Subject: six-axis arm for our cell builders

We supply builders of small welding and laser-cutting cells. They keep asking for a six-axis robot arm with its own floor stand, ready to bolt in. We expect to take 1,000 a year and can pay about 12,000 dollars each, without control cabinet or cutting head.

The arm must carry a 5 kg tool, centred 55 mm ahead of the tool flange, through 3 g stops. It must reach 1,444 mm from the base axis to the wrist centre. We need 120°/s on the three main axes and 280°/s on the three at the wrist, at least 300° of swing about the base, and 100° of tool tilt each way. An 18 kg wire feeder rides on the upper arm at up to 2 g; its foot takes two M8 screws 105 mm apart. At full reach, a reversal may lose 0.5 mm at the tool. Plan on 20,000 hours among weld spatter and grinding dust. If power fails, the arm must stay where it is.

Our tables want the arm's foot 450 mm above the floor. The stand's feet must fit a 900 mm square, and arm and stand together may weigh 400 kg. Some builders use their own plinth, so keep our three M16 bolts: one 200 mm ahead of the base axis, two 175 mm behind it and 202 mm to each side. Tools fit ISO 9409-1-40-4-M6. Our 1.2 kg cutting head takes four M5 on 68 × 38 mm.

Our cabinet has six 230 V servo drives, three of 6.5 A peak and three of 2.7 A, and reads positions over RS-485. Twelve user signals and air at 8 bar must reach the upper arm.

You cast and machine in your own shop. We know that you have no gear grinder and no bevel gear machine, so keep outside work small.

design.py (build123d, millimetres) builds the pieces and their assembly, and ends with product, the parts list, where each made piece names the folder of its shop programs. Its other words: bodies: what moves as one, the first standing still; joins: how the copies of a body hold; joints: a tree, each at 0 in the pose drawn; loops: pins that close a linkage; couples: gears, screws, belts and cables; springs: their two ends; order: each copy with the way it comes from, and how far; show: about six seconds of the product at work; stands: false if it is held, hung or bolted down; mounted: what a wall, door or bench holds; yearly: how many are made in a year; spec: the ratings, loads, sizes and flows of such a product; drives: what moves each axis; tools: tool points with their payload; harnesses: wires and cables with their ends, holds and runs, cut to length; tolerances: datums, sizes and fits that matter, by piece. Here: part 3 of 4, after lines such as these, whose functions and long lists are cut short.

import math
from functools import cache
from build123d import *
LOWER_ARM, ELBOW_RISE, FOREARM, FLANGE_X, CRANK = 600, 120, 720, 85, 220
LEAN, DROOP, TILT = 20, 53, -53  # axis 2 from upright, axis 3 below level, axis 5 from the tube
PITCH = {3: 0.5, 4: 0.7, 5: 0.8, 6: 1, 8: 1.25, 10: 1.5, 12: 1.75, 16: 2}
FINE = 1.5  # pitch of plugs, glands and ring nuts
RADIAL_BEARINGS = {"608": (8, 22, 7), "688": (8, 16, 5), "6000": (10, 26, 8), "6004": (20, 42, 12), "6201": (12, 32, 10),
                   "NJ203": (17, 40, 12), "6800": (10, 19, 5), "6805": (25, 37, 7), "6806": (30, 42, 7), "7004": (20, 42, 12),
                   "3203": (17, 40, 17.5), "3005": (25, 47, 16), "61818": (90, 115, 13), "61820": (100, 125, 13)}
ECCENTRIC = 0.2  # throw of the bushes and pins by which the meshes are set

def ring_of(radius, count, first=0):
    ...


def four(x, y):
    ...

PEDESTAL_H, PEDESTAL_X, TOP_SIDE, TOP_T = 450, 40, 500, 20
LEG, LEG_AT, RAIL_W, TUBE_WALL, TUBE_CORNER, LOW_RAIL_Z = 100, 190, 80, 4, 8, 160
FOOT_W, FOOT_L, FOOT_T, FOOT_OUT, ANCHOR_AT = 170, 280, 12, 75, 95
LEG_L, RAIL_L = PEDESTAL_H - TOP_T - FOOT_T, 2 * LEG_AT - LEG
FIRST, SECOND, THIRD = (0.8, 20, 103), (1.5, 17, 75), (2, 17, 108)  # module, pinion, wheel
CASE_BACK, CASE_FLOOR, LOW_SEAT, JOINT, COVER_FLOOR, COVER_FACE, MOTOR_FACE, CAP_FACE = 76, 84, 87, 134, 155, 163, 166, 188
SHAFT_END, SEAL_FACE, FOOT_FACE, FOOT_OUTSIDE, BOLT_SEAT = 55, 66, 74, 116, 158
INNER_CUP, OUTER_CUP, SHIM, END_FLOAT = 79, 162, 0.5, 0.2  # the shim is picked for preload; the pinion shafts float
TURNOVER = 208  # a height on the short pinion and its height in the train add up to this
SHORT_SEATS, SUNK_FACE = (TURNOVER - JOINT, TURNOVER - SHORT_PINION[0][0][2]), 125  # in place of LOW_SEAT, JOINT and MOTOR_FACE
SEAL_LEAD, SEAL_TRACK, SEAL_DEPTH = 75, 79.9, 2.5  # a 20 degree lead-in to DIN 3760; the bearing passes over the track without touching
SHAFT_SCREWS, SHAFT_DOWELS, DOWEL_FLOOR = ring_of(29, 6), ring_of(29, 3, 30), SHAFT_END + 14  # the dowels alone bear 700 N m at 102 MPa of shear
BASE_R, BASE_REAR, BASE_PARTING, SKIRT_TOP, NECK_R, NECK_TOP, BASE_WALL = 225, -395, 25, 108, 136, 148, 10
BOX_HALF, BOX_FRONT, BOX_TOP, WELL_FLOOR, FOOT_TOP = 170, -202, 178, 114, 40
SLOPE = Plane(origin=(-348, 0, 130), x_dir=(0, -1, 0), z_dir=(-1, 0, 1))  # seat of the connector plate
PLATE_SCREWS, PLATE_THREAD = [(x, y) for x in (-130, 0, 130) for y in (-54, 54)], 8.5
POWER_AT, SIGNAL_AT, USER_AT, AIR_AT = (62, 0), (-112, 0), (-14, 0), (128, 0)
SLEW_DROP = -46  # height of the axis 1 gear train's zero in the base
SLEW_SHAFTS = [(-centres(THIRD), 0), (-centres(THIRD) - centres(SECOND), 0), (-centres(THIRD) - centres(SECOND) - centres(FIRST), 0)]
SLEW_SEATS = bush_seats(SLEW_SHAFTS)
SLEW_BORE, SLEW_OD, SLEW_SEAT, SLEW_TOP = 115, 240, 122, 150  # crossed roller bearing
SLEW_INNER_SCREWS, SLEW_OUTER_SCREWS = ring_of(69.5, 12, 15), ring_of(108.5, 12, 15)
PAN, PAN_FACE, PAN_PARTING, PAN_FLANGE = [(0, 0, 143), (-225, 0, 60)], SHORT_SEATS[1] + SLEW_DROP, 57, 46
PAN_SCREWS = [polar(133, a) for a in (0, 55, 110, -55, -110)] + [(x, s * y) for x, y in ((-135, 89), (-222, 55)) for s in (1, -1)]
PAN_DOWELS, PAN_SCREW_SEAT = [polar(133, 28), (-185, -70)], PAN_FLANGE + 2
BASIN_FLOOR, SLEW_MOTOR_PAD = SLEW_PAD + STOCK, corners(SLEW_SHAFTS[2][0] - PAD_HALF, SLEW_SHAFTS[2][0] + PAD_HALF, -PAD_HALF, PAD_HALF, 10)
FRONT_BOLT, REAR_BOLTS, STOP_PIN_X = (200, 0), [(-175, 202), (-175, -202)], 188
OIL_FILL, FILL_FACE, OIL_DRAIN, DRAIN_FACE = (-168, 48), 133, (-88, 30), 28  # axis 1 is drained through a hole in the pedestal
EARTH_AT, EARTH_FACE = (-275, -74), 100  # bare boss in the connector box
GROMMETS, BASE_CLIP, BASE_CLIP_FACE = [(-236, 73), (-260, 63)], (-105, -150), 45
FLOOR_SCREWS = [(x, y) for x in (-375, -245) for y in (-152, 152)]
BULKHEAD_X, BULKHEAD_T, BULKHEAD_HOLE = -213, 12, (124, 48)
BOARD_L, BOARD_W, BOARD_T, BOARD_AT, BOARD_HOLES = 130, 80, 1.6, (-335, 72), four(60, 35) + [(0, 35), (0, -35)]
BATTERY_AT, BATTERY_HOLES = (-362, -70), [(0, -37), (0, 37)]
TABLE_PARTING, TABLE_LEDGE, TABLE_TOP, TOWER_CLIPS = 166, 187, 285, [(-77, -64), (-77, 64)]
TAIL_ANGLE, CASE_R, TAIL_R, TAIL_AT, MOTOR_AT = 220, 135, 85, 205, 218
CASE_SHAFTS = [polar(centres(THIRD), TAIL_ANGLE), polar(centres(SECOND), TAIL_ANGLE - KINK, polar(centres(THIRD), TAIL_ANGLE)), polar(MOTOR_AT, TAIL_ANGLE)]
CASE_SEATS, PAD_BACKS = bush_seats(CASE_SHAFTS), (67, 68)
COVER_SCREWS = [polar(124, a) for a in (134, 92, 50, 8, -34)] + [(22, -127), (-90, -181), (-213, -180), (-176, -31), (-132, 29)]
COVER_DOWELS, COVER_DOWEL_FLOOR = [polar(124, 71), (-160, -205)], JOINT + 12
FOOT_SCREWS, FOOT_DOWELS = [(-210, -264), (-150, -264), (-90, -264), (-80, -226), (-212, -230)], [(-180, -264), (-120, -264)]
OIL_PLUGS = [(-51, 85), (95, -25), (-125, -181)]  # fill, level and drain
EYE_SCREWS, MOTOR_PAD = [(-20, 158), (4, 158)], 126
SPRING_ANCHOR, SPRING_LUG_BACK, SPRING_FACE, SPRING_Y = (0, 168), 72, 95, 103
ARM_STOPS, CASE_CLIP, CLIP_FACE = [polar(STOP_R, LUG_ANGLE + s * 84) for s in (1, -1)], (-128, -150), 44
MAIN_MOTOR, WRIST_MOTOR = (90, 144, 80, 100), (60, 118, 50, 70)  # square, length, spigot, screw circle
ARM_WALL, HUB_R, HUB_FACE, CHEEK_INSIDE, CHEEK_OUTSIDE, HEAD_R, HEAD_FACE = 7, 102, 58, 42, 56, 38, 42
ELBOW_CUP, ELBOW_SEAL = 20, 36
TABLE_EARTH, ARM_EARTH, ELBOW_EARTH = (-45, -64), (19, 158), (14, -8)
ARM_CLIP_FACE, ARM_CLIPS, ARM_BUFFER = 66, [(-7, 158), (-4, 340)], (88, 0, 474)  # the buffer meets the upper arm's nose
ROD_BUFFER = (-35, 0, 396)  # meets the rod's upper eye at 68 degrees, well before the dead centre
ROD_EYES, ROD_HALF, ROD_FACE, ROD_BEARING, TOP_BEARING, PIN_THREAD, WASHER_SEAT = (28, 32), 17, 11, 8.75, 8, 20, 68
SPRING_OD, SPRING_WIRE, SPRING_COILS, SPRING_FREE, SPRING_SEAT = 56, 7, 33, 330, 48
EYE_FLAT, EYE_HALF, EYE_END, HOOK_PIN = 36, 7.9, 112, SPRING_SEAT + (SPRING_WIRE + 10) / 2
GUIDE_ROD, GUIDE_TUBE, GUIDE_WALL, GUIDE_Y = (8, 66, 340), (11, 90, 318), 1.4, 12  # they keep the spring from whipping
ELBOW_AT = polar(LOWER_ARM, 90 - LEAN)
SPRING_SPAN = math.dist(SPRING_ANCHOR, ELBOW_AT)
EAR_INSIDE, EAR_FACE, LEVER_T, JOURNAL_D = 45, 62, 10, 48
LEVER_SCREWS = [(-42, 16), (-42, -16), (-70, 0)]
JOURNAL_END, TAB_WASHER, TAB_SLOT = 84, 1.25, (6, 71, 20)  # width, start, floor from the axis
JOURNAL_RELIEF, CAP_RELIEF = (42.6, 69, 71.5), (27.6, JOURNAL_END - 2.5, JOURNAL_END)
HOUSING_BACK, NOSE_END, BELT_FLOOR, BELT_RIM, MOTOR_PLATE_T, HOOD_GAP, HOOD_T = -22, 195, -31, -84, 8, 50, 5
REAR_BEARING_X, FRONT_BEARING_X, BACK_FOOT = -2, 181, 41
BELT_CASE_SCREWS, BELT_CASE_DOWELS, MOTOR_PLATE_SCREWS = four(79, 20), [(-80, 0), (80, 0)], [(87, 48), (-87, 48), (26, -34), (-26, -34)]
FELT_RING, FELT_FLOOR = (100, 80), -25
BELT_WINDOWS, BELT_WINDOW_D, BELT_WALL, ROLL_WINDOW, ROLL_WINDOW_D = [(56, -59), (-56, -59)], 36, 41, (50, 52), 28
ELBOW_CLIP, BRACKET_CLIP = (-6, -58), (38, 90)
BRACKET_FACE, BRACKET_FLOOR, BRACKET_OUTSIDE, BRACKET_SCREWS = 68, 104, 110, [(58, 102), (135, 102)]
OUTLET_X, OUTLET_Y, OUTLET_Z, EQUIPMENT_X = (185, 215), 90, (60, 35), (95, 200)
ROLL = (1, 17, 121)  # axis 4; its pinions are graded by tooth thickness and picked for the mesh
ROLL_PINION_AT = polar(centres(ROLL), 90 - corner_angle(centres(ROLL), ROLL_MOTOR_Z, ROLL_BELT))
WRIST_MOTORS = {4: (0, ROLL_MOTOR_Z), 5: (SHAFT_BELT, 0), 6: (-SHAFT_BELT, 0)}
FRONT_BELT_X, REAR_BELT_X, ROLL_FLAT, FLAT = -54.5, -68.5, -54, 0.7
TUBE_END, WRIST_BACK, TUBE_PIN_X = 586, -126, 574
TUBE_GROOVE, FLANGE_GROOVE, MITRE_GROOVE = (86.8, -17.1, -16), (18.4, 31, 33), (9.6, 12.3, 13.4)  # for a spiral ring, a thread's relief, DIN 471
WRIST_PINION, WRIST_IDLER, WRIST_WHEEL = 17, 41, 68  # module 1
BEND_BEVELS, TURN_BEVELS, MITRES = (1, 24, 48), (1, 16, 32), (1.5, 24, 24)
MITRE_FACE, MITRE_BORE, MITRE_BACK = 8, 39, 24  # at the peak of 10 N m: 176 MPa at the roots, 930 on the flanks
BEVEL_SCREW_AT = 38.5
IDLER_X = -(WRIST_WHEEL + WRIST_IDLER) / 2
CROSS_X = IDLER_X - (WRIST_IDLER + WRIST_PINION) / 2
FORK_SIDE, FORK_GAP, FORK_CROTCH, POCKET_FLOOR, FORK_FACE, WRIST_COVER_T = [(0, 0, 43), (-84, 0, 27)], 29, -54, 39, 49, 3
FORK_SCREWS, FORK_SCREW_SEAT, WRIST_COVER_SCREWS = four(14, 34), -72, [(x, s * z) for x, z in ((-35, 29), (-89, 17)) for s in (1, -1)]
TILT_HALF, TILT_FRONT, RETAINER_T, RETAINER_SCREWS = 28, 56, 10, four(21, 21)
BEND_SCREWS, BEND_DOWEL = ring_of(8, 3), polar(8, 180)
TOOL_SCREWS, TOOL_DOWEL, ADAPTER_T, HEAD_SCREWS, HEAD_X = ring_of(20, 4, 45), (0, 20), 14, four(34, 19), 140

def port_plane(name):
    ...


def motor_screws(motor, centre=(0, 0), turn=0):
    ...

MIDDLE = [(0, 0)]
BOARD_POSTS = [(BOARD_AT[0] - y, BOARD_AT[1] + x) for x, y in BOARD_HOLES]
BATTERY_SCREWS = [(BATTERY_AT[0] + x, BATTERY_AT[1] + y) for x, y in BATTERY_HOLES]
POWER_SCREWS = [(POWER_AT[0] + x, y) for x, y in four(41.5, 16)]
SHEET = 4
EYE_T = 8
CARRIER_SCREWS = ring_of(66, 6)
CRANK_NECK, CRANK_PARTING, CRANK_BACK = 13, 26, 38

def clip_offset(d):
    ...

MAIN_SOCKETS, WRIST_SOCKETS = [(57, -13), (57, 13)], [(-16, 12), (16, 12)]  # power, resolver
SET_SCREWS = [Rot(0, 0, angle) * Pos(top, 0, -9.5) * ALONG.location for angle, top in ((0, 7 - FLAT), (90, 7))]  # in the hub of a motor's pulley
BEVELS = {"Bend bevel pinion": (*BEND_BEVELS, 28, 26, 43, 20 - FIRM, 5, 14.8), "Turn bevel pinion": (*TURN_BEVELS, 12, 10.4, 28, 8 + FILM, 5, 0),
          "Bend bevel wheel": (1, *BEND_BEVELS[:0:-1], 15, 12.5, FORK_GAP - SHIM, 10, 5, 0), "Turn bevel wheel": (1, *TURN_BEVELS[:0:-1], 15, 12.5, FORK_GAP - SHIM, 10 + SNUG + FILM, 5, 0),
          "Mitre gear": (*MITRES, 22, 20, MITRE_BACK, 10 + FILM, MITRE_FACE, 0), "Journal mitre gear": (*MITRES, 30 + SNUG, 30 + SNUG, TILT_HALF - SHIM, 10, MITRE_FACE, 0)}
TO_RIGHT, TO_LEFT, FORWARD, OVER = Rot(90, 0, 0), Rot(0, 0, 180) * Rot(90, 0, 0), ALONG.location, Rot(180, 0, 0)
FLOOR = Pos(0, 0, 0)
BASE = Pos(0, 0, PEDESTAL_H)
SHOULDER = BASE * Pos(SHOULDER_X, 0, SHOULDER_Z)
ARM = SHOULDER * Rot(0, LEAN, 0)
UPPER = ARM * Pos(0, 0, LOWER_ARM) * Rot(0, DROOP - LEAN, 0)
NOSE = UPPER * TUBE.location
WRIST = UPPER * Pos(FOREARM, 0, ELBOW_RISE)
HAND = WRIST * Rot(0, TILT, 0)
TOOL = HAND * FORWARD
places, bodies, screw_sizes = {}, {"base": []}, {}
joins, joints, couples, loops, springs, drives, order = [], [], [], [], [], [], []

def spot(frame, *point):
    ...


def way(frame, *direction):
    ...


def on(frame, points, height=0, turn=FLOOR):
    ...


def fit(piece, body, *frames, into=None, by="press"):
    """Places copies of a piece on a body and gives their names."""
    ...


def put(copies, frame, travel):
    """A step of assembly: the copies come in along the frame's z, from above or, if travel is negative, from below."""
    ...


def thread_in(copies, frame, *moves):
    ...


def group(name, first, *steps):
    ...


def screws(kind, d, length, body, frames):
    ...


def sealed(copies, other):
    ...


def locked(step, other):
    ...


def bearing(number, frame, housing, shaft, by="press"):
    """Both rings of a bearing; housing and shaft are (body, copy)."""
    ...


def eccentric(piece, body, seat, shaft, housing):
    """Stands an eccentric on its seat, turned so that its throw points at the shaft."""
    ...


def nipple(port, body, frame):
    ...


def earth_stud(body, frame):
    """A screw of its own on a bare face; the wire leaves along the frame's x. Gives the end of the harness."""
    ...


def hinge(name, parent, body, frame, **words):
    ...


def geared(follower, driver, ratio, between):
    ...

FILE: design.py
def meshed(gear, count, frame, own):
    """The frame turned about its axis until its teeth enter those of the gear."""
    toward = lambda a, b: math.degrees(math.atan2(*spot(a.inverse() * b, 0, 0, 1000)[1::-1]))
    return frame * Rot(0, 0, toward(frame, gear) + (toward(gear, frame) * count + 180) / own)


def servo(kind, body, rotor_body, frame, rotor_frame):
    return fit(f"{kind} motor", body, frame) + fit(f"{kind} rotor", rotor_body, rotor_frame) + [fit(f"{kind} motor {part}", body, frame)[0] for part in ("stator", "brake", "resolver")]

def gear_train(axis, output, body, frame, shafts, bushes, wheel, wheel_frame, case, cover, motor_turn, sense, sunk=False):
    """Three spur stages and their motor. Gives the steps for the case's roller bearing and the cover's, the meshed pair of shafts, and the motor's steps."""
    # Every ring that grips a shaft is pressed on at the bench, by its own face. The closed ball bearings take their bushes with them;
    # the roller bearings come apart, and their outer rings wait in the housings. Shafts and lid then only slide home, while the compound is wet.
    low, high, gears, driver = [], [], [], output
    for (name, big, key, stage, number), centre, bush in zip((("Third", "Second", "6x6x14", THIRD, "NJ203"), ("Second", "First", "5x5x12", SECOND, "6201")), shafts, bushes):
        shaft, place = f"{axis} {name.lower()} pinion", meshed(wheel_frame, stage[2], frame * Pos(*centre), stage[1])
        short = sunk and stage == SECOND
        own, (low_seat, high_seat) = (place * Pos(0, 0, TURNOVER) * OVER, SHORT_SEATS) if short else (place, (LOW_SEAT, JOINT))
        pinion = fit("Short pinion" if short else f"{name} pinion", shaft, own)
        hinge(shaft, body, shaft, place * Pos(0, 0, 110))
        geared(shaft, driver, -stage[2] / stage[1] * (sense if driver == output else 1), pinion + wheel)
        wheel, wheel_frame, driver = fit(f"{big} wheel", shaft, own, into=pinion[0]), place, shaft
        bench = [put(fit(f"Key {key}", shaft, own), own * FORWARD, 15), put(wheel, own, -40 if stage == THIRD else 40)]
        width = RADIAL_BEARINGS[number][2]
        for steps, housing, floor, travel in ((low, case, Pos(0, 0, low_seat - width), 70), (high, cover, Pos(0, 0, high_seat + width) * OVER, -110)):
            ring = eccentric(f"{name} eccentric", body, frame * Pos(*bush) * floor, place, housing)
            outer, inner = bearing(number, place * floor, (body, ring[0]), (shaft, pinion[0]))
            if stage == THIRD:
                steps += [put(ring, frame, travel), put([outer], frame, travel)]
                bench.append(put([inner], place * floor, -20))
            else:
                bench.append(put(group(f"{ring[0].lower()} with bearing", ring, put([outer, inner], place * floor, 20)), place * floor, -20))
        gears.append(group(shaft, pinion, *bench))
    # Each shaft's wheel reaches between the other's parts, so the two are meshed from the side and go in together.
    gears = group(f"{axis} pinions", gears[0], thread_in(gears[1], frame, (*(b - a for a, b in zip(*shafts[:2])), 0)))
    seat = frame * Pos(*shafts[2], SUNK_FACE if sunk else MOTOR_FACE) * Rot(0, 0, motor_turn)
    motor = servo("Main", body, f"{axis} rotor", seat, meshed(wheel_frame, FIRST[2], seat, FIRST[1]))
    hinge(f"{axis} rotor", body, f"{axis} rotor", seat)
    geared(f"{axis} rotor", driver, -FIRST[2] / FIRST[1], motor[1:2] + wheel)
    # 3.18 N m x 144.3 x 0.94; the peak is the current limit.
    drives.append({"joint": axis, "by": motor[:2], "rated": 430, "peak": 700, "speed": 120, "brake": True} | ({} if output == axis else {"with": "axis 2"}))
    return low, high, gears, [put(fit("Motor O-ring", body, seat * Pos(0, 0, -3.8)), seat, 80), put(motor, seat, 120),
                              screws("Cap screw", 6, 16, body, on(seat, motor_screws(MAIN_MOTOR), 8))]


def build_axis_1():
    train = BASE * Pos(0, 0, SLEW_DROP)
    base, pan = fit("Base", "base", BASE), fit("Gear pan", "base", BASE)
    table, wheel = fit("Turntable", "shoulder", BASE), fit("Slew wheel", "shoulder", train)
    hinge("axis 1", "base", "shoulder", BASE * Pos(0, 0, SLEW_SEAT), range=[-170, 170])
    order.append({"put": base})
    low, high, gears, motor = gear_train("axis 1", "axis 1", "base", train, SLEW_SHAFTS, SLEW_SEATS, wheel, train, pan[0], base[0], 90, 1, sunk=True)
    sealed(pan, base[0])
    pan = group("gear pan", pan, *low, put(fit("Cable sleeve", "base", BASE, into=pan[0]), BASE, 60),
                put(fit("Shaft seal 80", "base", BASE * Pos(0, 0, 45), into=pan[0]), BASE, 160),
                put(fit("Oil plug", "base", BASE * Pos(*OIL_DRAIN, DRAIN_FACE) * OVER), BASE, -30))
    ring = BASE * Pos(0, 0, SLEW_SEAT)
    order.extend([
        put(fit("Slew bearing outer ring", "base", ring) + fit("Slew bearing inner ring", "shoulder", ring), BASE, 80),
        screws("Cap screw", 8, 35, "base", on(BASE, SLEW_OUTER_SCREWS, SLEW_TOP - 9)),
        put(fit("Stop pin", "base", BASE * Pos(STOP_PIN_X, 0), into=base[0], by="glue"), BASE, 80),
        put(fit("Grommet", "base", *on(BASE, GROMMETS, BASIN_FLOOR), into=base[0], by="snap"), BASE, 80),
        put(fit("Oil plug", "base", BASE * Pos(*OIL_FILL, FILL_FACE)), BASE, 80),
        put(table, BASE, 80), *high, put(wheel, BASE, -140),
        screws("Cap screw", 8, 90, "shoulder", on(train, SLEW_INNER_SCREWS, 122, OVER)),
        put(gears, BASE, -110),
        put(fit("Dowel 6x20", "base", *on(BASE, PAN_DOWELS, PAN_FACE - 10), into=base[0]), BASE, -110), put(pan, BASE, -210),
        screws("Cap screw", 8, 25, "base", on(BASE, PAN_SCREWS, PAN_SCREW_SEAT, OVER)), *motor])


def build_gear_case(side, axis, body, wheel_frame):
    """One upright, complete with its gears, cover and motor."""
    left = side == "Left"
    frame = SHOULDER * (TO_LEFT if left else TO_RIGHT)
    handed = lambda points: [(-x if left else x, y) for x, y in points]
    at = lambda points, height, turn=FLOOR: on(frame, handed(points), height, turn)
    case, cover, wheel = fit(f"{side} gear case", "shoulder", frame), fit(f"{side} gear cover", "shoulder", frame), fit("Output wheel", body, wheel_frame)
    low, high, gears, motor = gear_train(axis, "crank" if left else axis, "shoulder", frame, handed(CASE_SHAFTS), handed(CASE_SEATS), wheel, wheel_frame,
                                         case[0], cover[0], 180 - TAIL_ANGLE if left else TAIL_ANGLE, 1 if left else -1)
    inner = bearing("32916", *at(MIDDLE, INNER_CUP), ("shoulder", case[0]), (body, wheel[0]))
    outer = bearing("32916", *at(MIDDLE, OUTER_CUP, OVER), ("shoulder", cover[0]), (body, wheel[0]))
    driven = "Crank-1" if left else "Lower arm-1"
    sealed(cover, case[0])
    sealed(wheel, driven)
    wheel = group(f"{axis} wheel", wheel, put(inner[1:], frame, -60), put(outer[1:], frame, 40),
                  put(fit("Dowel 10x30", body, *on(wheel_frame, SHAFT_DOWELS, DOWEL_FLOOR - 30), into=wheel[0]), frame, -30))
    lid = group(f"{axis} cover", cover, *high, put(fit("Preload shim", "shoulder", *at(MIDDLE, OUTER_CUP)), frame, -40), put(outer[:1], frame, -40),
                put(fit("Oil plug", "shoulder", *at(OIL_PLUGS, MOTOR_FACE)), frame, 40),
                put(fit("Lifting eye", "shoulder", SHOULDER * TO_RIGHT * Pos(0, 0, -BOLT_SEAT - EYE_T if left else BOLT_SEAT)), frame, 40),
                screws("Hexagon bolt", 10, 20, "shoulder", at(EYE_SCREWS, BOLT_SEAT + EYE_T)))
    dowels = fit("Dowel 10x30", "shoulder", *at(FOOT_DOWELS, FOOT_FACE - 15), into=case[0])
    steps = [put(inner[:1], frame, 70), *low,
             put(gears, frame, 80), put(wheel, frame, 110),
             put(fit("Dowel 6x20", "shoulder", *at(COVER_DOWELS, JOINT - 10), into=case[0]), frame, 30),
             put(lid, frame, 60), screws("Cap screw", 8, 40, "shoulder", at(COVER_SCREWS, BOLT_SEAT)),
             put(fit("Shaft seal 80", "shoulder", *at(MIDDLE, SEAL_FACE + SEAL_DEPTH), into=case[0]), frame, -50), *motor]
    if left:
        carrier = fit("Bearing carrier", "shoulder", frame)
        steps += [put(carrier, frame, -40), screws("Countersunk screw", 6, 16, "shoulder", at(CARRIER_SCREWS, 60, OVER))]
        for stop in at(ARM_STOPS, FOOT_FACE, OVER):
            pin = fit("Arm stop pin", "shoulder", stop, into=case[0], by="glue")
            steps += [put(pin, frame, -30), put(fit("Buffer sleeve", "shoulder", stop, into=pin[0], by="glue"), frame, -30)]
    else:
        steps.append(put(dowels, frame, -30))
    unit = group(f"{axis} gear case", case, *steps)
    # The left case centres itself in the lower arm's bearing and is screwed down there; only then are its dowel holes reamed through both and pinned.
    return ([put(unit, frame, 80), screws("Cap screw", 12, 50, "shoulder", at(FOOT_SCREWS, FOOT_OUTSIDE - 12)), *([put(dowels, frame, 70)] if left else [])],
            [locked(screws("Cap screw", 10, 130, body, on(wheel_frame, SHAFT_SCREWS, 166)), driven),
             put(fit("Centre cap", "shoulder", *at(MIDDLE, CAP_FACE, OVER), into=cover[0]), frame, 30)])


def spring_frame(side):
    lean = math.degrees(math.atan2(ELBOW_AT[0] - SPRING_ANCHOR[0], ELBOW_AT[1] - SPRING_ANCHOR[1]))
    return SHOULDER * Pos(SPRING_ANCHOR[0], SPRING_Y if side == "Left" else -SPRING_Y, SPRING_ANCHOR[1]) * Rot(0, lean, 0)


def spring_end(side, end):
    body = f"{side.lower()} spring {end}"
    frame = spring_frame(side) * (FLOOR if end == "foot" else Pos(0, 0, SPRING_SPAN) * Rot(0, 180, 0))
    eye = fit("Spring eye", body, frame)
    unit = group(body, eye, put(fit("Spring bush", body, frame * TO_RIGHT, into=eye[0]), frame * TO_RIGHT, 40),
                 put(fit("Guide rod" if end == "foot" else "Guide tube", body, frame * Pos(0, GUIDE_Y), into=eye[0], by="glue"), frame, 60))
    return [put(unit, frame, -300), put(fit("Dowel 10x40", body, frame * TO_RIGHT * Pos(0, HOOK_PIN, -20), into=eye[0], by="glue"), TO_RIGHT, 60)]


def build_spring(side, turn, cap):
    """6.3 N/mm; at 70 degrees of lean the pair takes 290 N m off axis 2."""
    frame, foot, head = spring_frame(side), f"{side.lower()} spring foot", f"{side.lower()} spring head"
    coil = fit("Balancing spring", "shoulder", frame * Pos(0, 0, SPRING_SEAT))
    hinge(foot, "shoulder", foot, frame * TO_LEFT)
    joints.append({"name": head, "type": "slide", "on": foot, "moves": head, "at": spot(frame, 0, 0, SPRING_SPAN / 2), "axis": way(frame, 0, 0, 1)})
    loops.append({"between": [head, "upper arm"], "at": spot(frame, 0, 0, SPRING_SPAN), "axis": [0, 1, 0]})
    springs.append({"copy": coil[0], "from": [foot, spot(frame, 0, 0, SPRING_SEAT)], "to": [head, spot(frame, 0, 0, SPRING_SPAN - SPRING_SEAT)]})
    unit = group(f"{side.lower()} spring", coil, *spring_end(side, "foot"), *spring_end(side, "head"),
                 locked(put(fit("Spring bolt", "shoulder", frame * turn * Pos(0, 0, SPRING_FACE - SPRING_Y)), turn, 50), f"{side} gear case-1"))
    order.extend([thread_in(unit, turn, (0, 0, 19), (0, 120, 0)), locked(put(fit("Spring pin", "upper arm", UPPER * turn * Pos(0, 0, SPRING_FACE)), turn, 50), cap)])


def build_shoulder():
    crank_frame = SHOULDER * Rot(0, DROOP, 0) * TO_LEFT
    # Axis 3 is the angle between the two arms, so the crank turns with axis 2 as well: from 135 degrees back to 140 forward.
    hinge("axis 2", "shoulder", "lower arm", SHOULDER * TO_LEFT, range=[-70 - LEAN, 70 - LEAN])
    hinge("crank", "shoulder", "crank", SHOULDER * TO_LEFT)
    right, right_shaft = build_gear_case("Right", "axis 2", "lower arm", ARM * TO_RIGHT)
    left, left_shaft = build_gear_case("Left", "axis 3", "crank", crank_frame)
    pin_frame = crank_frame * Pos(CRANK, 0)
    rod_frame = Pos(pin_frame.position) * Rot(0, LEAN - 90, 0) * TO_RIGHT
    crank, rod = fit("Crank", "crank", crank_frame), fit("Parallel rod", "rod", rod_frame)
    hinge("rod", "crank", "rod", pin_frame)
    loops.append({"between": ["rod", "upper arm"], "at": spot(UPPER, -CRANK, 0, 0), "axis": [0, 1, 0]})
    link = group("crank and rod", rod,
                 put(bearing("3203", rod_frame * Pos(0, 0, -ROD_BEARING), ("rod", rod[0]), ("crank", "Crank pin-1")), rod_frame, 30),
                 put(bearing("3005", rod_frame * Pos(LOWER_ARM, 0, -TOP_BEARING), ("rod", rod[0]), ("upper arm", "Rod pin-1")), rod_frame, 30),
                 put(fit("Crank pin", "crank", pin_frame), pin_frame, -60), put(crank, pin_frame, 50),
                 put(fit("Pin washer", "crank", pin_frame * Pos(0, 0, CRANK_BACK)), pin_frame, 30),
                 locked(screws("Hexagon bolt", 8, 20, "crank", on(pin_frame, MIDDLE, CRANK_BACK + 2)), "Crank pin-1"))
    arm, support = fit("Lower arm", "lower arm", ARM), SHOULDER * TO_LEFT * Pos(0, 0, HUB_FACE - 13)
    rings = fit("Bearing 61820 outer ring", "lower arm", support, into=arm[0]) + fit("Bearing 61820 inner ring", "shoulder", support, into="Bearing carrier-1", by="glue")
    order.extend([*right, put(group("lower arm", arm, put(rings, support, 30), nipple("Elbow", "lower arm", ARM)), crank_frame, 60), *right_shaft,
                  put(fit("Rubber buffer", "lower arm", ARM * Pos(*ARM_BUFFER) * FORWARD), ARM * FORWARD, 30),
                  put(fit("Rubber buffer", "lower arm", ARM * Pos(*ROD_BUFFER) * FORWARD * OVER), ARM * FORWARD, -30),
                  thread_in(link, ARM, (0, -22, 0), (-160, 0, 0)), *left, *left_shaft])


def build_wrist_train(axis, turn, wheel, wheel_frame, driver, bevels, kind, fork):
    """Idler, cross shaft and bevel pair in one cheek of the fork. Gives the steps, the long shaft's bevel pinion, and that shaft's frame."""
    side, idler, cross, shaft = WRIST * turn, f"{axis} idler", f"{axis} cross shaft", f"{axis} long shaft"
    idler_frame = meshed(wheel_frame, WRIST_WHEEL, WRIST * Pos(IDLER_X, 0) * turn, WRIST_IDLER)
    cross_frame = meshed(idler_frame, WRIST_IDLER, WRIST * Pos(CROSS_X, 0) * turn, WRIST_PINION)
    shaft_frame = meshed(cross_frame, bevels[2], WRIST * Pos(CROSS_X, 0) * FORWARD * OVER, bevels[1])
    gear, pinion = fit("Idler gear", idler, idler_frame), fit("Cross shaft", cross, cross_frame)
    # An anvil backs the first bevel wheel through the other cheek. The second has no room for one: it slips onto its flat, in retaining compound.
    crown = fit(f"{kind} bevel wheel", cross, cross_frame, into=pinion[0], by="press" if kind == "Bend" else "glue")
    # So does its pinion, whose thin hardened hub bears no press fit.
    bevel = fit(f"{kind} bevel pinion", shaft, shaft_frame, into="Outer shaft-1" if kind == "Bend" else "Inner shaft-1", by="press" if kind == "Bend" else "glue")
    post = eccentric("Idler pin", "tube", WRIST * Pos(IDLER_X, 0, ECCENTRIC if kind == "Turn" else -ECCENTRIC) * turn, idler_frame, fork)
    bush = eccentric("Cross eccentric", "tube", WRIST * Pos(CROSS_X, 0, ECCENTRIC) * turn * Pos(0, 0, FORK_GAP), cross_frame, fork)
    shim, inward = fit("Bevel shim 10", cross, cross_frame * Pos(0, 0, FORK_GAP - SHIM)), (0, 4 * way(turn, 0, 0, -1)[1], 0)
    for name, frame in ((idler, idler_frame), (cross, cross_frame), (shaft, shaft_frame)):
        hinge(name, "tube", name, frame * Pos(0, 0, 40))
    geared(idler, driver, -WRIST_WHEEL / WRIST_IDLER, gear + wheel)
    geared(cross, idler, -WRIST_IDLER / WRIST_PINION, pinion + gear)
    geared(shaft, cross, -bevels[2] / bevels[1], bevel + crown)
    rings = [put(bearing("6800", cross_frame * Pos(0, 0, z), ("tube", bush[0]), (cross, pinion[0])), side, 30) for z in (29, 34)]
    cartridge = group(cross, bush, *rings, put(pinion, side, 50))
    steps = [thread_in(shim, WRIST, inward, (-80, 0, 0)), thread_in(crown, WRIST, inward, (-80, 0, 0)), put(cartridge, side, 50), put(post, side, 30),
             put(bearing("608", idler_frame * Pos(0, 0, 40), (idler, gear[0]), ("tube", post[0]), "glue"), side, 30), put(gear, side, 30),
             put(fit("Idler spacer", "tube", idler_frame * Pos(0, 0, 47)), side, 30)]
    return steps, bevel, shaft_frame * OVER * Pos(0, 0, -FOREARM - CROSS_X)


def build_wrist_motor(number, driver, pulley, centre, belt, plane):
    axis, at = f"axis {number}", WRIST_MOTORS[number]
    rotor, seat = f"{axis} rotor", NOSE * Pos(*at, BELT_RIM - MOTOR_PLATE_T) * OVER
    motor = servo("Wrist", "upper arm", rotor, seat, seat)
    small = fit("Motor pulley", rotor, NOSE * Pos(*at, plane))
    grubs = [locked(put(fit("Set screw M3x3", rotor, frame), frame, 10), small[0]) for frame in (NOSE * Pos(*at, plane) * place for place in SET_SCREWS)]
    band = fit(belt, "upper arm", NOSE * Pos(*at, plane) * Rot(0, 0, math.degrees(math.atan2(centre[1] - at[1], centre[0] - at[0]))))
    hinge(rotor, "upper arm", rotor, seat)
    couples.append({"follows": rotor, "drive": driver, "between": small + pulley, "belt": band[0]})
    # 0.95 N m through 17.8 : 1 on axis 4 and 30 : 1 on the others, whose bevel gears and small bearings set their ratings.
    rated, peak = {4: (15.5, 30), 5: (15, 23), 6: (5, 10)}[number]
    drives.append({"joint": axis, "by": motor[:2], "rated": rated, "peak": peak, "speed": 280, "brake": True} | ({"with": f"axis {number - 1}"} if number > 4 else {}))
    return [{"put": band, "in_place": "wound"},  # the slack belt is looped over its large pulley's flange
            put(group(f"{axis} motor", motor, put(small, NOSE, 40), *grubs), seat, 70),
            put(fit("Washer M4", "upper arm", *on(seat, motor_screws(WRIST_MOTOR), 8)), seat, 10),
            screws("Cap screw", 4, 16, "upper arm", on(seat, motor_screws(WRIST_MOTOR), 8.8))]


def build_upper_arm():
    fixed, right, left = "upper arm", WRIST * TO_RIGHT, WRIST * TO_LEFT
    hinge("axis 3", "lower arm", fixed, UPPER * TO_LEFT, range=[-65 - DROOP + LEAN, 70 - DROOP + LEAN])
    hinge("axis 4", fixed, "tube", NOSE, range=[-150, 150])
    hinge("axis 5", "tube", "tilt housing", left, range=[-115 - TILT, 115 - TILT])
    hinge("axis 6", "tilt housing", "flange", TOOL * Pos(0, 0, 44), range=[-300, 300], after={"axis 2": 0, "axis 3": 0, "axis 5": 0})
    housing, case, tube = fit("Elbow housing", fixed, UPPER), fit("Belt case", fixed, NOSE), fit("Arm tube", "tube", NOSE)
    plug, fork, tilt = fit("Tube flange", "tube", NOSE, into=tube[0]), fit("Wrist fork", "tube", WRIST), fit("Tilt housing", "tilt housing", HAND)

    # axis 6: a mitre pair in the tilt housing, driven through the right cheek; axis 5: a wheel on the tilt housing, in the left cheek
    flange, mitre_body, wheel_body = fit("Tool flange", "flange", TOOL), "axis 6 mitre gear", "axis 6 wheel"
    turn_frame, bend_frame = meshed(TOOL, MITRES[1], HAND * TO_RIGHT, MITRES[2]), HAND * Rot(-90, 0, 0)
    turn_wheel, bend_wheel = fit("Turn wheel", wheel_body, turn_frame), fit("Bend wheel", "tilt housing", bend_frame)
    mitres = fit("Journal mitre gear", mitre_body, turn_frame) + fit("Mitre gear", "flange", TOOL, into=flange[0], by="glue")
    hinge(mitre_body, "tilt housing", mitre_body, right * Pos(0, 0, 25))
    hinge(wheel_body, "tube", wheel_body, right * Pos(0, 0, 35))
    # Wheel and mitre gear are keyed by a flat, bedded in retaining compound, and turn as one, by axis 5 and axis 6 together.
    loops.append({"between": [mitre_body, wheel_body], "at": spot(turn_frame, 5 - FLAT, 0, 20), "axis": [0, 1, 0]})
    geared(mitre_body, "axis 6", -1, mitres)
    bend_steps, bend_pinion, outer_frame = build_wrist_train("axis 5", TO_LEFT, bend_wheel, bend_frame, "axis 5", BEND_BEVELS, "Bend", fork[0])
    turn_steps, turn_pinion, inner_frame = build_wrist_train("axis 6", TO_RIGHT, turn_wheel, turn_frame, wheel_body, TURN_BEVELS, "Turn", fork[0])
    retainer = fit("Bearing retainer", "tilt housing", TOOL * Pos(0, 0, TILT_FRONT))
    spindle = group("flange spindle", flange, put(fit("Shaft seal 25", "tilt housing", TOOL * Pos(0, 0, 65) * OVER, into=retainer[0]), TOOL, -70), put(retainer, TOOL, -70),
                    *(put(bearing("7004", TOOL * Pos(0, 0, z), ("tilt housing", tilt[0]), ("flange", flange[0])), TOOL, -60) for z in (44, 32)),
                    locked(put(fit("Flange nut", "flange", TOOL * Pos(0, 0, 26)), TOOL, -30), flange[0]),
                    put(fit("Bevel shim 10", "flange", TOOL * Pos(0, 0, MITRE_BACK)), TOOL, -30), put(mitres[1:], TOOL, -30))
    journal = group(mitre_body, mitres[:1], put(bearing("6806", right * Pos(0, 0, TILT_HALF - 7), ("tilt housing", tilt[0]), (mitre_body, mitres[0])), right, 20))
    # Each wheel has its bearing pressed on at the bench; the outer ring slides into the fork, in retaining compound.
    bend_unit, turn_unit = (group(name, wheel, put(bearing("6805", side * Pos(0, 0, 32), ("tube", fork[0]), (body, wheel[0]), "glue"), side, -40))
                            for name, body, wheel, side in (("axis 5 wheel", "tilt housing", bend_wheel, left), (wheel_body, wheel_body, turn_wheel, right)))
    wrist = [put(group("wrist fork", fork, *bend_steps, *turn_steps, nipple("Bevel gears", "tube", WRIST)), NOSE, 60),
             screws("Cap screw", 6, 65, "tube", on(WRIST * FORWARD, FORK_SCREWS, FORK_SCREW_SEAT)),
             put(group("tilt housing", tilt, put(journal, right, 30),
                       put(fit("Bevel shim 10", mitre_body, right * Pos(0, 0, TILT_HALF - SHIM)), right, 10), nipple("Mitre gears", "tilt housing", HAND)), TOOL, 100),
             put(turn_unit, right, 50), thread_in(fit("Circlip 10", wheel_body, turn_frame), HAND, (0, 6, 0), (80, 0, 0)), put(bend_unit, left, 40),
             put(fit("Dowel 5x16", "tilt housing", bend_frame * Pos(*BEND_DOWEL, 19.5), into=tilt[0]), left, 40),
             screws("Cap screw", 4, 25, "tilt housing", on(bend_frame, BEND_SCREWS, 44)),
             put(spindle, TOOL, 70), screws("Cap screw", 4, 12, "tilt housing", on(TOOL, RETAINER_SCREWS, TILT_FRONT + 5))]
    for name, side in (("right", right), ("left", right * OVER)):
        cover, face = fit("Wrist cover", "tube", side * Pos(0, 0, FORK_FACE)), FORK_FACE + WRIST_COVER_T
        washers = [fit(f"Thrust washer {d}", "tube", side * Pos(x, 0, FORK_FACE), into=cover[0], by="glue")[0] for d, x in ((26, 0), (10, CROSS_X))]
        wrist += [put(group(f"{name} wrist cover", cover, put(washers, side, -10)), side, 20), screws("Button screw", 4, 10, "tube", on(side, WRIST_COVER_SCREWS, face)),
                  put(fit("Grease plug", "tube", side * Pos(0, 0, face), into=cover[0], by="snap"), side, 20)]

    # axis 4, and the long shafts with their belts
    roll, outer, inner = "axis 4 pinion", "axis 5 long shaft", "axis 6 long shaft"
    roll_frame = meshed(NOSE, ROLL[2], NOSE * Pos(*ROLL_PINION_AT), ROLL[1])
    wheel, pinion = fit("Roll wheel", "tube", NOSE, into=tube[0]), fit("Roll pinion", roll, roll_frame)
    hinge(roll, fixed, roll, roll_frame * OVER)
    geared(roll, "axis 4", ROLL[2] / ROLL[1], pinion + wheel)
    outer_shaft, inner_shaft = fit("Outer shaft", outer, outer_frame), fit("Inner shaft", inner, inner_frame)
    roll_pulley = fit("Roll pulley", roll, roll_frame * Pos(0, 0, REAR_BELT_X), into=pinion[0])
    bend_pulley = fit("Bend pulley", outer, outer_frame * Pos(0, 0, FRONT_BELT_X), into=outer_shaft[0])
    turn_pulley = fit("Turn pulley", inner, inner_frame * Pos(0, 0, REAR_BELT_X), into=inner_shaft[0])
    along = lambda x: NOSE * Pos(0, 0, x)
    apex = FOREARM + CROSS_X
    grub = outer_frame * Pos(14 - FLAT, 0, apex - BEVEL_SCREW_AT) * FORWARD
    shims = [put(fit(f"Bevel shim {d}", body, along(apex - BEVELS[f"{kind} bevel pinion"][5] - SHIM)), NOSE, 40) for d, body, kind in ((20, outer, "Bend"), (8, inner, "Turn"))]
    drain = UPPER * port_plane("Roll drain").location
    sealed(case, housing[0])
    shafts = group("long shafts", outer_shaft, put(bearing("6004", along(581), ("tube", plug[0]), (outer, outer_shaft[0]), "glue"), NOSE, 40),
                   *(put(bearing("688", along(x), (outer, outer_shaft[0]), (inner, inner_shaft[0]), "glue"), NOSE, travel) for x, travel in ((-61, -20), (603, 20))),
                   put(inner_shaft, NOSE, 720), *shims, put(bend_pinion, NOSE, 40),
                   locked(put(fit("Set screw M4x4", outer, grub), grub, 10), bend_pinion[0]), put(turn_pinion, NOSE, 30))
    motors = [build_wrist_motor(4, roll, roll_pulley, ROLL_PINION_AT, "Roll belt", REAR_BELT_X), build_wrist_motor(5, outer, bend_pulley, (0, 0), "Shaft belt", FRONT_BELT_X),
              build_wrist_motor(6, inner, turn_pulley, (0, 0), "Shaft belt", REAR_BELT_X)]
    steps = [put(bearing("61818", along(REAR_BEARING_X), (fixed, housing[0]), ("tube", tube[0])), NOSE, -50),
             put(bearing("61818", along(FRONT_BEARING_X), (fixed, housing[0]), ("tube", tube[0])), NOSE, 30), put(tube, NOSE, 240),
             thread_in(fit("Key 5x3x10", "tube", NOSE), NOSE, (5, 0, 0), (0, 0, -30)), put(wheel, NOSE, -40),
             put(fit("Circlip 89", "tube", NOSE), NOSE, -20), put(plug, NOSE, 40),
             put(fit("Dowel 6x20", "tube", NOSE * FORWARD * Pos(0, TUBE_PIN_X, 25.5), into=plug[0]), NOSE * FORWARD, 30), put(shafts, NOSE, 700),
             put(fit("Needle bearing", fixed, roll_frame * Pos(0, 0, -1.7), into=housing[0]), NOSE, -40),
             put(fit("Dowel 5x16", fixed, *on(NOSE, BELT_CASE_DOWELS, HOUSING_BACK - 8), into=housing[0]), NOSE, -20),
             put(group("belt case", case, put(bearing("6000", roll_frame * Pos(0, 0, HOUSING_BACK - 8), (fixed, case[0]), (roll, pinion[0])), NOSE, 20),
                       put(pinion, NOSE, 70), put(roll_pulley, NOSE, -40),
                       put(bearing("6004", along(-40), (fixed, case[0]), (outer, outer_shaft[0]), "glue"), NOSE, -60),
                       put(fit("Felt ring", fixed, along(FELT_FLOOR), into=case[0], by="glue"), NOSE, 20)), NOSE, -80),  # it keeps the grease out of the tube
             nipple("Roll gears", fixed, UPPER), locked(put(fit("Drain screw", fixed, drain), drain, 15), housing[0]),
             screws("Cap screw", 6, 20, fixed, on(NOSE, BELT_CASE_SCREWS, BELT_FLOOR, OVER)),
             put(bend_pulley, NOSE, -60), put(turn_pulley, NOSE, -40), *(belt for belt, *_ in motors),
             put(fit("Motor plate", fixed, along(BELT_RIM - MOTOR_PLATE_T)), NOSE, -20), screws("Cap screw", 5, 20, fixed, on(NOSE, MOTOR_PLATE_SCREWS, BELT_RIM - MOTOR_PLATE_T, OVER)),
             *(step for _, *rest in motors for step in rest),
             put(fit(f"Window plug {BELT_WINDOW_D}", fixed, *on(NOSE * TO_RIGHT, BELT_WINDOWS, BELT_WALL - 0.5), into=case[0]), NOSE * TO_RIGHT, 15),
             put(fit(f"Window plug {ROLL_WINDOW_D}", fixed, NOSE * Pos(*ROLL_WINDOW, BELT_RIM - MOTOR_PLATE_T) * OVER, into="Motor plate-1"), NOSE, -15), *wrist]
    for side in (UPPER * TO_RIGHT, UPPER * TO_RIGHT * OVER):
        steps += [put(fit("Rod lever", fixed, side * Pos(0, 0, EAR_FACE)), side, 50), screws("Countersunk screw", 8, 25, fixed, on(side, LEVER_SCREWS, EAR_FACE + LEVER_T))]
    return group("upper arm", housing, *steps[:-4]), steps[-4:]


def build_elbow():
    fixed, outside = "upper arm", EAR_FACE + LEVER_T
    right, left = UPPER * TO_RIGHT, UPPER * TO_LEFT
    upper_arm, levers = build_upper_arm()
    # The through rod sets the bearings. The ring nuts, run up by hand and locked, then centre the upper arm, and retaining compound beds the journals in its ears.
    journals = fit("Elbow journal", fixed, right, left, into="Elbow housing-1", by="glue")
    for side, journal in zip((right, left), journals):
        order.extend([put(bearing("32005", side * Pos(0, 0, ELBOW_CUP), ("lower arm", "Lower arm-1"), (fixed, journal)), side, 40),
                      put(fit("Shaft seal 32", "lower arm", side * Pos(0, 0, ELBOW_SEAL), into="Lower arm-1"), side, 30)])  # lip outward: old grease passes it, dust doesn't
    pin = left * Pos(CRANK, 0)
    order.extend([put(fit("Rod pin", fixed, pin), left, 100), put(fit("Rod spacer", fixed, pin), left, 80), put(fit("Rod spacer", fixed, pin * OVER), right, 80),
                  put(upper_arm, UPPER, 130), *levers,
                  put(journals[:1], right, 70), put(journals[1:], left, 70), put(fit("Through rod", fixed, left * Pos(0, 0, 67.5)), left, 160)])
    for side, lever_end, journal in zip((right, left), ((-CRANK, 0), (CRANK, 0)), journals):
        order.extend([put(fit("Lock nut M12", fixed, side * Pos(0, 0, 50)), side, 40), put(fit("Tab washer", fixed, side * Pos(0, 0, outside)), side, 20),
                      put(fit("Ring nut", fixed, side * Pos(0, 0, outside + TAB_WASHER)), side, 20),
                      locked(put(fit("Elbow cap", fixed, side), side, 20), journal), put(fit("Pin washer", fixed, side * Pos(*lever_end, WASHER_SEAT)), side, 20),
                      locked(screws("Button screw", 8, 20, fixed, on(side, [lever_end], WASHER_SEAT + 2)), "Rod pin-1")])
    build_spring("Right", TO_RIGHT, "Elbow cap-1")
    build_spring("Left", TO_LEFT, "Elbow cap-2")


def clip(d, body, frame, path=((0, 0, 15),)):
    """A P-clip under its screw. Gives the hold of the harness."""
    name = fit(f"Harness clip {d}", body, frame)
    screw = screws("Cap screw", 5, 10, body, [frame * Pos(0, 0, 2)])["put"]
    order.extend([thread_in(name, frame, *path), thread_in(screw, frame, *path)])
    return {"by": name[0], "at": spot(frame, -clip_offset(d), 0, d / 2 + 2.5), "along": way(frame, 0, 1, 0)}


PANEL = BASE * SLOPE.location * Pos(0, 0, SHEET)
BRACKET = UPPER * TO_RIGHT
OUTLETS = on(BRACKET * FORWARD, [(z, OUTLET_Y) for z in OUTLET_Z], OUTLET_X[1] - 2)
MOTOR_ENDS = BELT_RIM - MOTOR_PLATE_T - WRIST_MOTOR[1]


def build_fittings():
    walls = (fit("Left bulkhead", "base", BASE * Pos(BULKHEAD_X, 0) * FORWARD, into="Base-1", by="glue")
             + fit("Right bulkhead", "base", BASE * Pos(BULKHEAD_X + BULKHEAD_T, 0) * Rot(0, 0, 180) * FORWARD, into="Base-1", by="glue"))
    order.extend([put(walls, BASE, -80), put(fit("Feeder bracket", "upper arm", BRACKET), BRACKET, 50), screws("Cap screw", 8, 45, "upper arm", on(BRACKET, BRACKET_SCREWS, BRACKET_OUTSIDE - 9)),
                  put(fit("Signal socket", "upper arm", OUTLETS[0]) + fit("Air port", "upper arm", OUTLETS[1]), NOSE, 40),
                  put(fit("Dowel 6x20", "flange", TOOL * Pos(*TOOL_DOWEL, FLANGE_X - 10), into="Tool flange-1"), TOOL, 30),
                  put(fit("Head adapter", "flange", TOOL * Pos(0, 0, FLANGE_X)), TOOL, 30), screws("Cap screw", 6, 16, "flange", on(TOOL, TOOL_SCREWS, FLANGE_X + 7)),
                  put(fit("Cutting head", "flange", HAND) + fit("Cutting nozzle", "flange", HAND * Pos(HEAD_X, 0)), TOOL, 30),
                  screws("Cap screw", 5, 16, "flange", on(TOOL, HEAD_SCREWS, FLANGE_X + ADAPTER_T + 6))])

def build_covers():
    """What closes over the harness."""
    panel = group("connector plate", fit("Connector plate", "base", BASE * SLOPE.location),
                  put(fit("Power socket", "base", PANEL * Pos(*POWER_AT)) + fit("Signal socket", "base", PANEL * Pos(*USER_AT)) + fit("Link socket", "base", PANEL * Pos(*SIGNAL_AT))
                      + fit("Air port", "base", PANEL * Pos(*AIR_AT)), PANEL, 50),
                  put(fit("Panel nut", "base", *on(PANEL, [SIGNAL_AT, USER_AT, AIR_AT], -SHEET, OVER)), PANEL, -40),
                  screws("Cap screw", 4, 8, "base", on(PANEL, POWER_SCREWS, 4)))
    board = BASE_PARTING + 10
    floor = group("floor plate", fit("Floor plate", "base", BASE * Pos(0, 0, BASE_PARTING - SHEET)),
                  put(fit("Board standoff", "base", *on(BASE, BOARD_POSTS, BASE_PARTING)) + fit("Battery", "base", BASE * Pos(*BATTERY_AT, BASE_PARTING)), BASE, 20),
                  put(fit("Measurement board", "base", BASE * Pos(*BOARD_AT, board) * Rot(0, 0, 90)), BASE, 20),
                  screws("Cap screw", 3, 6, "base", on(BASE, BOARD_POSTS, board + BOARD_T) + on(BASE, BATTERY_SCREWS, BASE_PARTING + 2)))
    posts, hood = WRIST_MOTORS.values(), MOTOR_ENDS - HOOD_GAP
    order.extend([put(panel, PANEL, 60), screws("Button screw", 5, 10, "base", on(PANEL, PLATE_SCREWS)),
                  put(floor, BASE, -60), screws("Button screw", 5, 12, "base", on(BASE, FLOOR_SCREWS, BASE_PARTING - SHEET, OVER)),
                  put(fit("Hood standoff", "upper arm", *on(NOSE, posts, MOTOR_ENDS, OVER)), NOSE, -20),
                  put(fit("Motor hood", "upper arm", NOSE * Pos(0, 0, hood)), NOSE, -80), screws("Button screw", 5, 12, "upper arm", on(NOSE, posts, hood - HOOD_T, OVER))])


def build_pedestal():
    """MAG welded."""
    middle = Pos(PEDESTAL_X, 0)
    soles = [middle * Pos(x, y) * Rot(0, 0, 0 if y > 0 else 180) * Pos(0, FOOT_OUT) for x, y in four(LEG_AT, LEG_AT)]
    top = fit("Pedestal top", "base", Pos(0, 0, PEDESTAL_H - TOP_T))
    legs = fit("Pedestal leg", "base", *(sole * Pos(0, -FOOT_OUT, FOOT_T) for sole in soles), into=top[0], by="weld")
    steps = [put(legs, FLOOR, -30)]
    for height in (PEDESTAL_H - TOP_T - LEG / 2, LOW_RAIL_Z):
        rails = fit("Pedestal rail", "base", *(middle * Rot(0, 0, 90 * k) * Pos(-RAIL_L / 2, -LEG_AT, height) * FORWARD for k in range(4)))
        joins.extend([rail, leg, "weld"] for k, rail in enumerate(rails) for leg in (legs[k], legs[k - 1]))
        steps.append(put(rails, FLOOR, -height - LEG))
    feet = [fit("Pedestal foot", "base", sole, into=leg, by="weld")[0] for sole, leg in zip(soles, legs)]
    stand = group("pedestal", top, *steps, put(feet, FLOOR, -30), put(fit("Stud M16x80", "base", BASE * Pos(*FRONT_BOLT, 80 - TOP_T)), FLOOR, 30),
                  put(fit("Floor anchor", "base", *(sole * Pos(0, ANCHOR_AT, FOOT_T) for sole in soles)), FLOOR, 30))
    order.extend([put(stand, FLOOR, -80), screws("Hexagon bolt", 16, 60, "base", on(BASE, REAR_BOLTS, FOOT_TOP)),
                  thread_in(fit("Nut M16", "base", BASE * Pos(*FRONT_BOLT, FOOT_TOP)), FLOOR, (0, 0, 22), (60, 0, 0))])
    return feet


build_axis_1()
build_shoulder()
build_elbow()
build_fittings()
clips = {"base": clip(24, "base", BASE * Pos(*BASE_CLIP, BASE_CLIP_FACE) * Rot(0, 0, -90) * OVER),
         "shoulder": clip(24, "shoulder", SHOULDER * TO_RIGHT * Pos(*CASE_CLIP, CLIP_FACE) * Rot(0, 0, -15) * OVER),
         "arm": clip(20, "lower arm", ARM * FORWARD * Pos(*ARM_CLIPS[0], ARM_CLIP_FACE) * OVER),
         "window": clip(20, "lower arm", ARM * FORWARD * Pos(*ARM_CLIPS[1], ARM_CLIP_FACE) * OVER, ((0, 0, 170), (-250, 0, 0))),
         "elbow": clip(20, "upper arm", NOSE * Pos(*ELBOW_CLIP, BELT_RIM - MOTOR_PLATE_T) * OVER),
         "bracket": clip(12, "upper arm", BRACKET * Pos(*BRACKET_CLIP, BRACKET_OUTSIDE) * Rot(0, 0, 90))}
clips |= {side: clip(10, "shoulder", frame) for side, frame in zip(("right", "left"), on(BASE, TOWER_CLIPS, TABLE_TOP))}
earths = {"earth": earth_stud("base", BASE * Pos(*EARTH_AT, EARTH_FACE) * Rot(0, 0, -90) * OVER),
          "shoulder earth": earth_stud("shoulder", BASE * Pos(*TABLE_EARTH, TABLE_TOP) * Rot(0, 0, 90)),
          "arm earth": earth_stud("lower arm", ARM * FORWARD * Pos(*ARM_EARTH, ARM_CLIP_FACE) * Rot(0, 0, 90) * OVER),
          "elbow earth": earth_stud("upper arm", NOSE * Pos(*ELBOW_EARTH, BELT_RIM - MOTOR_PLATE_T) * Rot(0, 0, -135) * OVER)}
build_covers()
feet = build_pedestal()

# ================================================================ wiring
# The cabinet and the hand box wired to it are left out. The cabinet feeds, at the connector plate:
#   motor power  six servo drives, 3 x 230 V, 6.5 A peak on axes 1 to 3 and 2.7 A on 4 to 6: power socket, one cable to each motor, its screen earthed at both ends
#   earth        the power socket's leading PE contact, which is one with its shell and, on a bare face, with the connector plate;
#                2.5 mm2 from its two terminals to studs on base, shoulder, lower arm and upper arm
#   brakes       24 V, 2.4 A from the brake contactor, through a diode for each brake: a pair in each motor cable; the hand box feeds a single brake behind its diode
#   measurement  24 V, 0.1 A and RS-485: the 7-pin link socket to the board, which feeds each of the six resolvers 3 V, 5 kHz, 15 mA and reads them;
#                their screens end on the board's earthed mounting pads; the battery keeps their turn counts
#   user         12 signals, 50 V 0.5 A, and air at 8 bar: the 12-pin signal socket and the air port to their outlets on the upper arm
# The fuses and breakers of all these supplies are in the cabinet.
# Both channels of the cabinet's stop circuit drop the motor and brake contactors, and the brakes close by their springs.
def resolver_nets(*axes):
    return [net for axis in axes for net in (*(pair + end for pair in (f"EXC{(axis + 2) // 3}", f"SIN{axis}", f"COS{axis}") for end in "PN"), "SCREEN")]


def end(copy, by, frame, **words):
    return {"on": copy, "by": by, "at": spot(frame, 0, 0, 0), "out": way(frame, 0, 0, 1), "row": way(frame, 1, 0, 0), **words}


def contacts(copy, by, frame, points):
    return end(copy, by, frame, pins={str(k): spot(frame, x, y, 0) for k, (x, y) in enumerate(points, 1)})


def motor_end(axis, k):
    if axis < 4:
        return end(f"Main motor-{axis}", "M17 7", places["Main motor"][axis - 1] * Pos(*MAIN_SOCKETS[k], MAIN_MOTOR[1] - 46) * OVER, keyed="power and signal inserts differ",
                   **({"fitted_in_place": True} if axis == 1 else {}))
    return end(f"Wrist motor-{axis - 3}", ("Mini-Fit 2x4", "Micro-Fit 2x4")[k], places["Wrist motor"][axis - 4] * Pos(*WRIST_SOCKETS[k], WRIST_MOTOR[1]), keyed="by length and label")


def on_board(reference):
    return {"board": "Measurement board-1", "ref": reference}


def breakout(frame, point, direction):
    return {"at": spot(frame, *point), "along": way(frame, *direction)}


def run(start, length, stop, frame=BASE, *points):
    return [start, length, *(spot(frame, *point) for point in points), stop]


COLOURS = "white brown green yellow grey pink blue red black violet orange white".split()


def motor_cable(axis):
    amps, section, d = (4, "4x0.75+2x0.25", 7.2) if axis < 4 else (1.4, "6x0.25", 6)
    cores = [(f"U{axis}", "black", amps), (f"V{axis}", "brown", amps), (f"W{axis}", "grey", amps), ("PE", "green-yellow", 0),
             (f"BRAKE{axis}", "red", 0.4), ("BRAKE_0V", "blue", 0.4), ("PE", "screen", 0)]
    return {"kind": f"{section} screened robot cable 600 V", "d": d, "from": "power", "to": f"motor {axis}",
            "cores": [[net, str(7 * axis - 7 + k), str(k), colour, load] for k, (net, colour, load) in enumerate(cores, 1)]}


def resolver_cable(axis, plug, place):
    return {"kind": "3x2x0.14 screened robot cable", "d": 4, "from": plug, "to": f"resolver {axis}",
            "cores": [[net, str(7 * place + k), str(k), colour, 0.015 * (k < 3)] for k, (net, colour) in enumerate(zip(resolver_nets(axis), COLOURS[:6] + ["screen"]), 1)]}


LINK = [("+24V", "red", 0.1), ("GND", "black", 0.1), ("LINK_A", "white", 0.05), ("LINK_B", "blue", 0.05), ("SCREEN", "grey", 0)]
SIGNAL_PINS, LINK_PINS = ring_of(5, 9) + ring_of(1.8, 3), ring_of(4.5, 6) + MIDDLE
POWER_PINS = [(6 * (k // 7) - 15, 4 * (k % 7) - 12) for k in range(42)] + [(-25, 0), (25, 0)]  # the last two are the terminals of the PE contact
BEHIND = Pos(0, 0, -30) * OVER
harnesses = [
    {"name": "Arm", "after": "Cutting head-1",
     "ends": {"power": contacts("Power socket-1", "spring", PANEL * Pos(*POWER_AT, -14) * OVER, POWER_PINS), "J2": on_board("J2"), "J3": on_board("J3"),
              "user in": contacts("Signal socket-2", "spring", PANEL * Pos(*USER_AT) * BEHIND, SIGNAL_PINS), "user out": contacts("Signal socket-1", "spring", OUTLETS[0] * BEHIND, SIGNAL_PINS),
              "air in": end("Air port-2", "fitting", PANEL * Pos(*AIR_AT) * BEHIND), "air out": end("Air port-1", "fitting", OUTLETS[1] * BEHIND)}
     | earths | {f"motor {axis}": motor_end(axis, 0) for axis in range(1, 7)} | {f"resolver {axis}": motor_end(axis, 1) for axis in range(2, 7)},
     "holds": clips | {"signals": breakout(BASE, (-322, -55, 62), (1, -3, -0.3)), "box": breakout(BASE, (-225, -122, 48), (1, -0.1, 0)),
                       "tower": breakout(places["Harness clip 24"][1], (-clip_offset(24), -25, 14.5), (0, -1, 0)), "motors": breakout(UPPER, (-170, -8, 108), (-1, 0.15, 0))},
     "runs": [run("J2", 200, "signals", BASE, (-349, 52, 80), (-338, 10, 80)), run("J3", 160, "signals", BASE, (-350, 22, 70), (-340, -5, 72)),
              run("user in", 105, "signals", BASE, (-312, 6, 88), (-322, -22, 68)), run("signals", 135, "box", BASE, (-290, -102, 52)),
              run("power", 165, "box", BASE, (-305, -78, 82), (-268, -110, 56)), run("air in", 135, "box", BASE, (-285, -126, 66)),
              run("power", 135, "earth", BASE, (-312, -88, 98), (-305, -115, 100), (-280, -115, 100)),
              run("tower", 160, "shoulder earth", BASE, (-8, -34, 378), (-38, -36, 355), (-45, -34, 305)),
              run("arm", 120, "arm earth", ARM, (54, -18, 195), (58, 0, 208), (63, 17, 192)), run("elbow", 60, "elbow earth"),
              run("power", 310, "motor 1", BASE, (-316, -50, 86), (-306, -16, 54), (-288, 32, 38), (-268, 70, 33), (-242, 80, 46), (*GROMMETS[0], 70), (*GROMMETS[0], 86)),
              run("box", 122, "base"), run("base", 695, "shoulder", BASE, (-45, -115, 22), (-8, -60, 17), (0, 0, 55), (0, 0, 120), (-4, -5, 200)),
              run("shoulder", 25, "tower"), run("tower", 205, "right", BASE, (-12, -28, 385), (-50, -28, 365), (-82, -30, 310)),
              run("tower", 275, "left", BASE, (-14, -28, 388), (-55, -28, 365), (-90, -22, 300), (-92, 15, 285)),
              *(run(side, 165, f"{plug} {axis}", BASE, (-90, s * 110, 288), (-86, s * 160, 288))
                for side, s, axis in (("right", -1, 2), ("left", 1, 3)) for plug in ("motor", "resolver")),
              run("tower", 435, "arm", BASE, (50, -26, 430), (150, -24, 490), (215, -24, 540)),
              run("arm", 183, "window"), run("window", 560, "elbow", ARM, (30, -24, 420), (-30, -24, 480), (-95, -24, 550), (-95, -24, 640)),
              run("elbow", 97, "motors", UPPER, (-122, -18, 98)),
              *(run("motors", 138 if (plug, axis) == ("resolver", 6) else 146, f"{plug} {axis}", NOSE, (0, -14, MOTOR_ENDS - 10), ((y + across) / 2, (z - 26) / 2, MOTOR_ENDS - 38))
                for axis, (y, z) in WRIST_MOTORS.items() for plug, (across, _) in zip(("motor", "resolver"), WRIST_SOCKETS)),
              run("motors", 375, "bracket", UPPER, (-205, -12, 85), (-200, -50, 48), (-140, -100, 48), (-40, -118, 68)),
              run("bracket", 160, "user out"), run("bracket", 160, "air out")],
     "wires": [["PE", start, f"{stud}.1", "2.5 mm2 flex green-yellow"]
               for start, stud in (("power.44", "earth"), ("power.43", "shoulder earth"), ("shoulder earth.1", "arm earth"), ("arm earth.1", "elbow earth"))],
     "cables": [*map(motor_cable, range(1, 7)), *(resolver_cable(2 + k, "J2", k) for k in range(2)), *(resolver_cable(4 + k, "J3", k) for k in range(3)),
                {"kind": "12x0.14 robot cable", "d": 5.8, "from": "user in", "to": "user out", "cores": [[f"USER{k}", str(k), str(k), colour, 0.5] for k, colour in enumerate(COLOURS, 1)]},
                {"kind": "black PU hose 8x6", "d": 8, "from": "air in", "to": "air out"}]},
    {"name": "Resolver 1", "after": "Cutting head-1", "ends": {"J1": on_board("J1"), "resolver 1": motor_end(1, 1)},
     "runs": [run("J1", 220, "resolver 1", BASE, (-308, 106, 76), (-286, 122, 68), (-268, 106, 48), (-261, 76, 48), (*GROMMETS[1], 70), (*GROMMETS[1], 86))], "cables": [resolver_cable(1, "J1", 0)]},
    {"name": "Board link", "after": "Cutting head-1",
     "ends": {"J4": on_board("J4"), "link": contacts("Link socket-1", "spring", PANEL * Pos(*SIGNAL_AT) * BEHIND, LINK_PINS)},
     "runs": [{"via": run("link", 130, "J4", BASE, (-312, 125, 95), (-315, 148, 78), (-310, 125, 64)), "cover": "twisted"}],
     "wires": [[net, f"link.{k}", f"J4.{k}", f"AWG24 {colour}", amps] for k, (net, colour, amps) in enumerate(LINK, 1)]},
    {"name": "Battery", "after": "Measurement board-1", "ends": {"J5": on_board("J5"), "cell": end("Battery-1", "lead", BASE * Pos(*BATTERY_AT, 35) * Pos(0, 30) * Rot(-90, 0, 0))},
     "runs": [run("cell", 100, "J5", BASE, (-355, -20, 42), (-325, 5, 58))],
     "wires": [["VBAT", "cell.1", "J5.1", "AWG24 red", 0.01], ["GND", "cell.2", "J5.2", "AWG24 black", 0.01]]},
]

# ================================================================ pieces
IRON, DUCTILE, A356, AL6061 = "cast iron", "ductile iron", "aluminium A356", "aluminium 6061-T6"
S235, S355, C45, ALLOY_STEEL, GEAR_STEEL = "mild steel S235", "structural steel S355", "steel C45", "alloy steel 42CrMo4", "case-hardening steel 16MnCr5"
ORANGE, RED, BRIGHT, BLACKENED = "#e2621c paint", "#a32a12 paint", "ground steel", "blackened steel"
MADE = {
    (S235, RED): ["Pedestal top", "Pedestal leg", "Pedestal rail", "Pedestal foot"],
    (IRON, ORANGE): ["Base", "Gear pan", "Turntable", "Right gear case", "Left gear case", "Right gear cover", "Left gear cover"],
    ("acetal (POM)", "black plastic"): ["Cable sleeve"],
    (S235, ORANGE): ["Floor plate", "Connector plate"],
    ("foam", "black rubber"): ["Right bulkhead", "Left bulkhead"],
    (S355, "zinc steel"): ["Stop pin"],
    ("FR4", "green plastic"): ["Measurement board"],
    (S355, ORANGE): ["Lifting eye", "Rod lever", "Arm tube", "Tube flange"],
    (C45, BLACKENED): ["Bearing carrier", "Tilt housing", "Bearing retainer"],
    (GEAR_STEEL, BRIGHT): ["First wheel", "Second wheel", "Second pinion", "Short pinion", "Third pinion", "Output wheel", "Slew wheel", "Roll pinion", "Roll wheel", "Cross shaft", "Idler gear"],
    (A356, ORANGE): ["Lower arm", "Elbow housing", "Belt case", "Motor hood", "Feeder bracket", "Wrist fork"],
    (DUCTILE, ORANGE): ["Crank", "Parallel rod"],
    (ALLOY_STEEL, BLACKENED): ["Crank pin", "Rod pin", "Elbow journal"],
    (C45, ORANGE): ["Rod spacer", "Spring eye", "Elbow cap"],
    ("spring steel", ORANGE): ["Balancing spring"],
    (C45, BRIGHT): ["Guide rod", "Third eccentric", "Second eccentric", "Cross eccentric"],
    ("brass C260", "brass"): ["Guide tube"],
    (AL6061, ORANGE): ["Motor plate"],
    (S355, BRIGHT): ["Outer shaft"],
    (ALLOY_STEEL, BRIGHT): ["Inner shaft", "Bend wheel", "Turn wheel", "Idler pin"],
    ("aluminium 5052-H32", ORANGE): ["Wrist cover"],
    (ALLOY_STEEL, "nickel"): ["Tool flange"],
    (AL6061, "aluminium"): ["Head adapter"],
}
pieces = {name: {"folder": name.lower().replace(" ", "_"), "material": material, "finish": finish} for (material, finish), names in MADE.items() for name in names}


def thread(male, d, start, end, pitch=None):
    return {"male": male, "d": d, "pitch": pitch or PITCH[d], "from": [0, 0, start], "to": [0, 0, end]}


def buy(piece, name, material="steel", finish=BRIGHT, grams=None, **words):
    pieces[piece] = {"bought": name, "material": material, "finish": finish} | ({"grams": grams} if grams else {}) | words


pieces["Elbow journal"]["threads"] = [thread(True, 45, JOURNAL_RELIEF[2], JOURNAL_END, FINE), thread(False, 30, 68, JOURNAL_END, FINE)]
pieces["Tool flange"]["threads"] = [thread(True, 20, MITRE_BACK + SHIM, FLANGE_GROOVE[1], 1)]
pieces["Pedestal top"]["threads"] = [thread(False, 16, 0, 0) | {"from": [x, y, 0], "to": [x, y, TOP_T]} for x, y in (FRONT_BOLT, *REAR_BOLTS)]
pieces["Elbow cap"]["threads"] = [thread(True, 30, 72, CAP_RELIEF[1], FINE), thread(False, 12, 72, SPRING_FACE)]
pieces |= {name: {"bought": f"{standard} M{d}x{length}"} for name, (standard, d, length) in screw_sizes.items()}
pieces |= {name: {"bought": "ISO2338 " + name.split()[1]} for name in places if name.startswith("Dowel")}
pieces |= {"Through rod": {"bought": "ROD M12x135"}, "Stud M16x80": {"bought": "ROD M16x80"}, "Lock nut M12": {"bought": "ISO7040 M12"}, "Nut M16": {"bought": "ISO4032 M16"}}
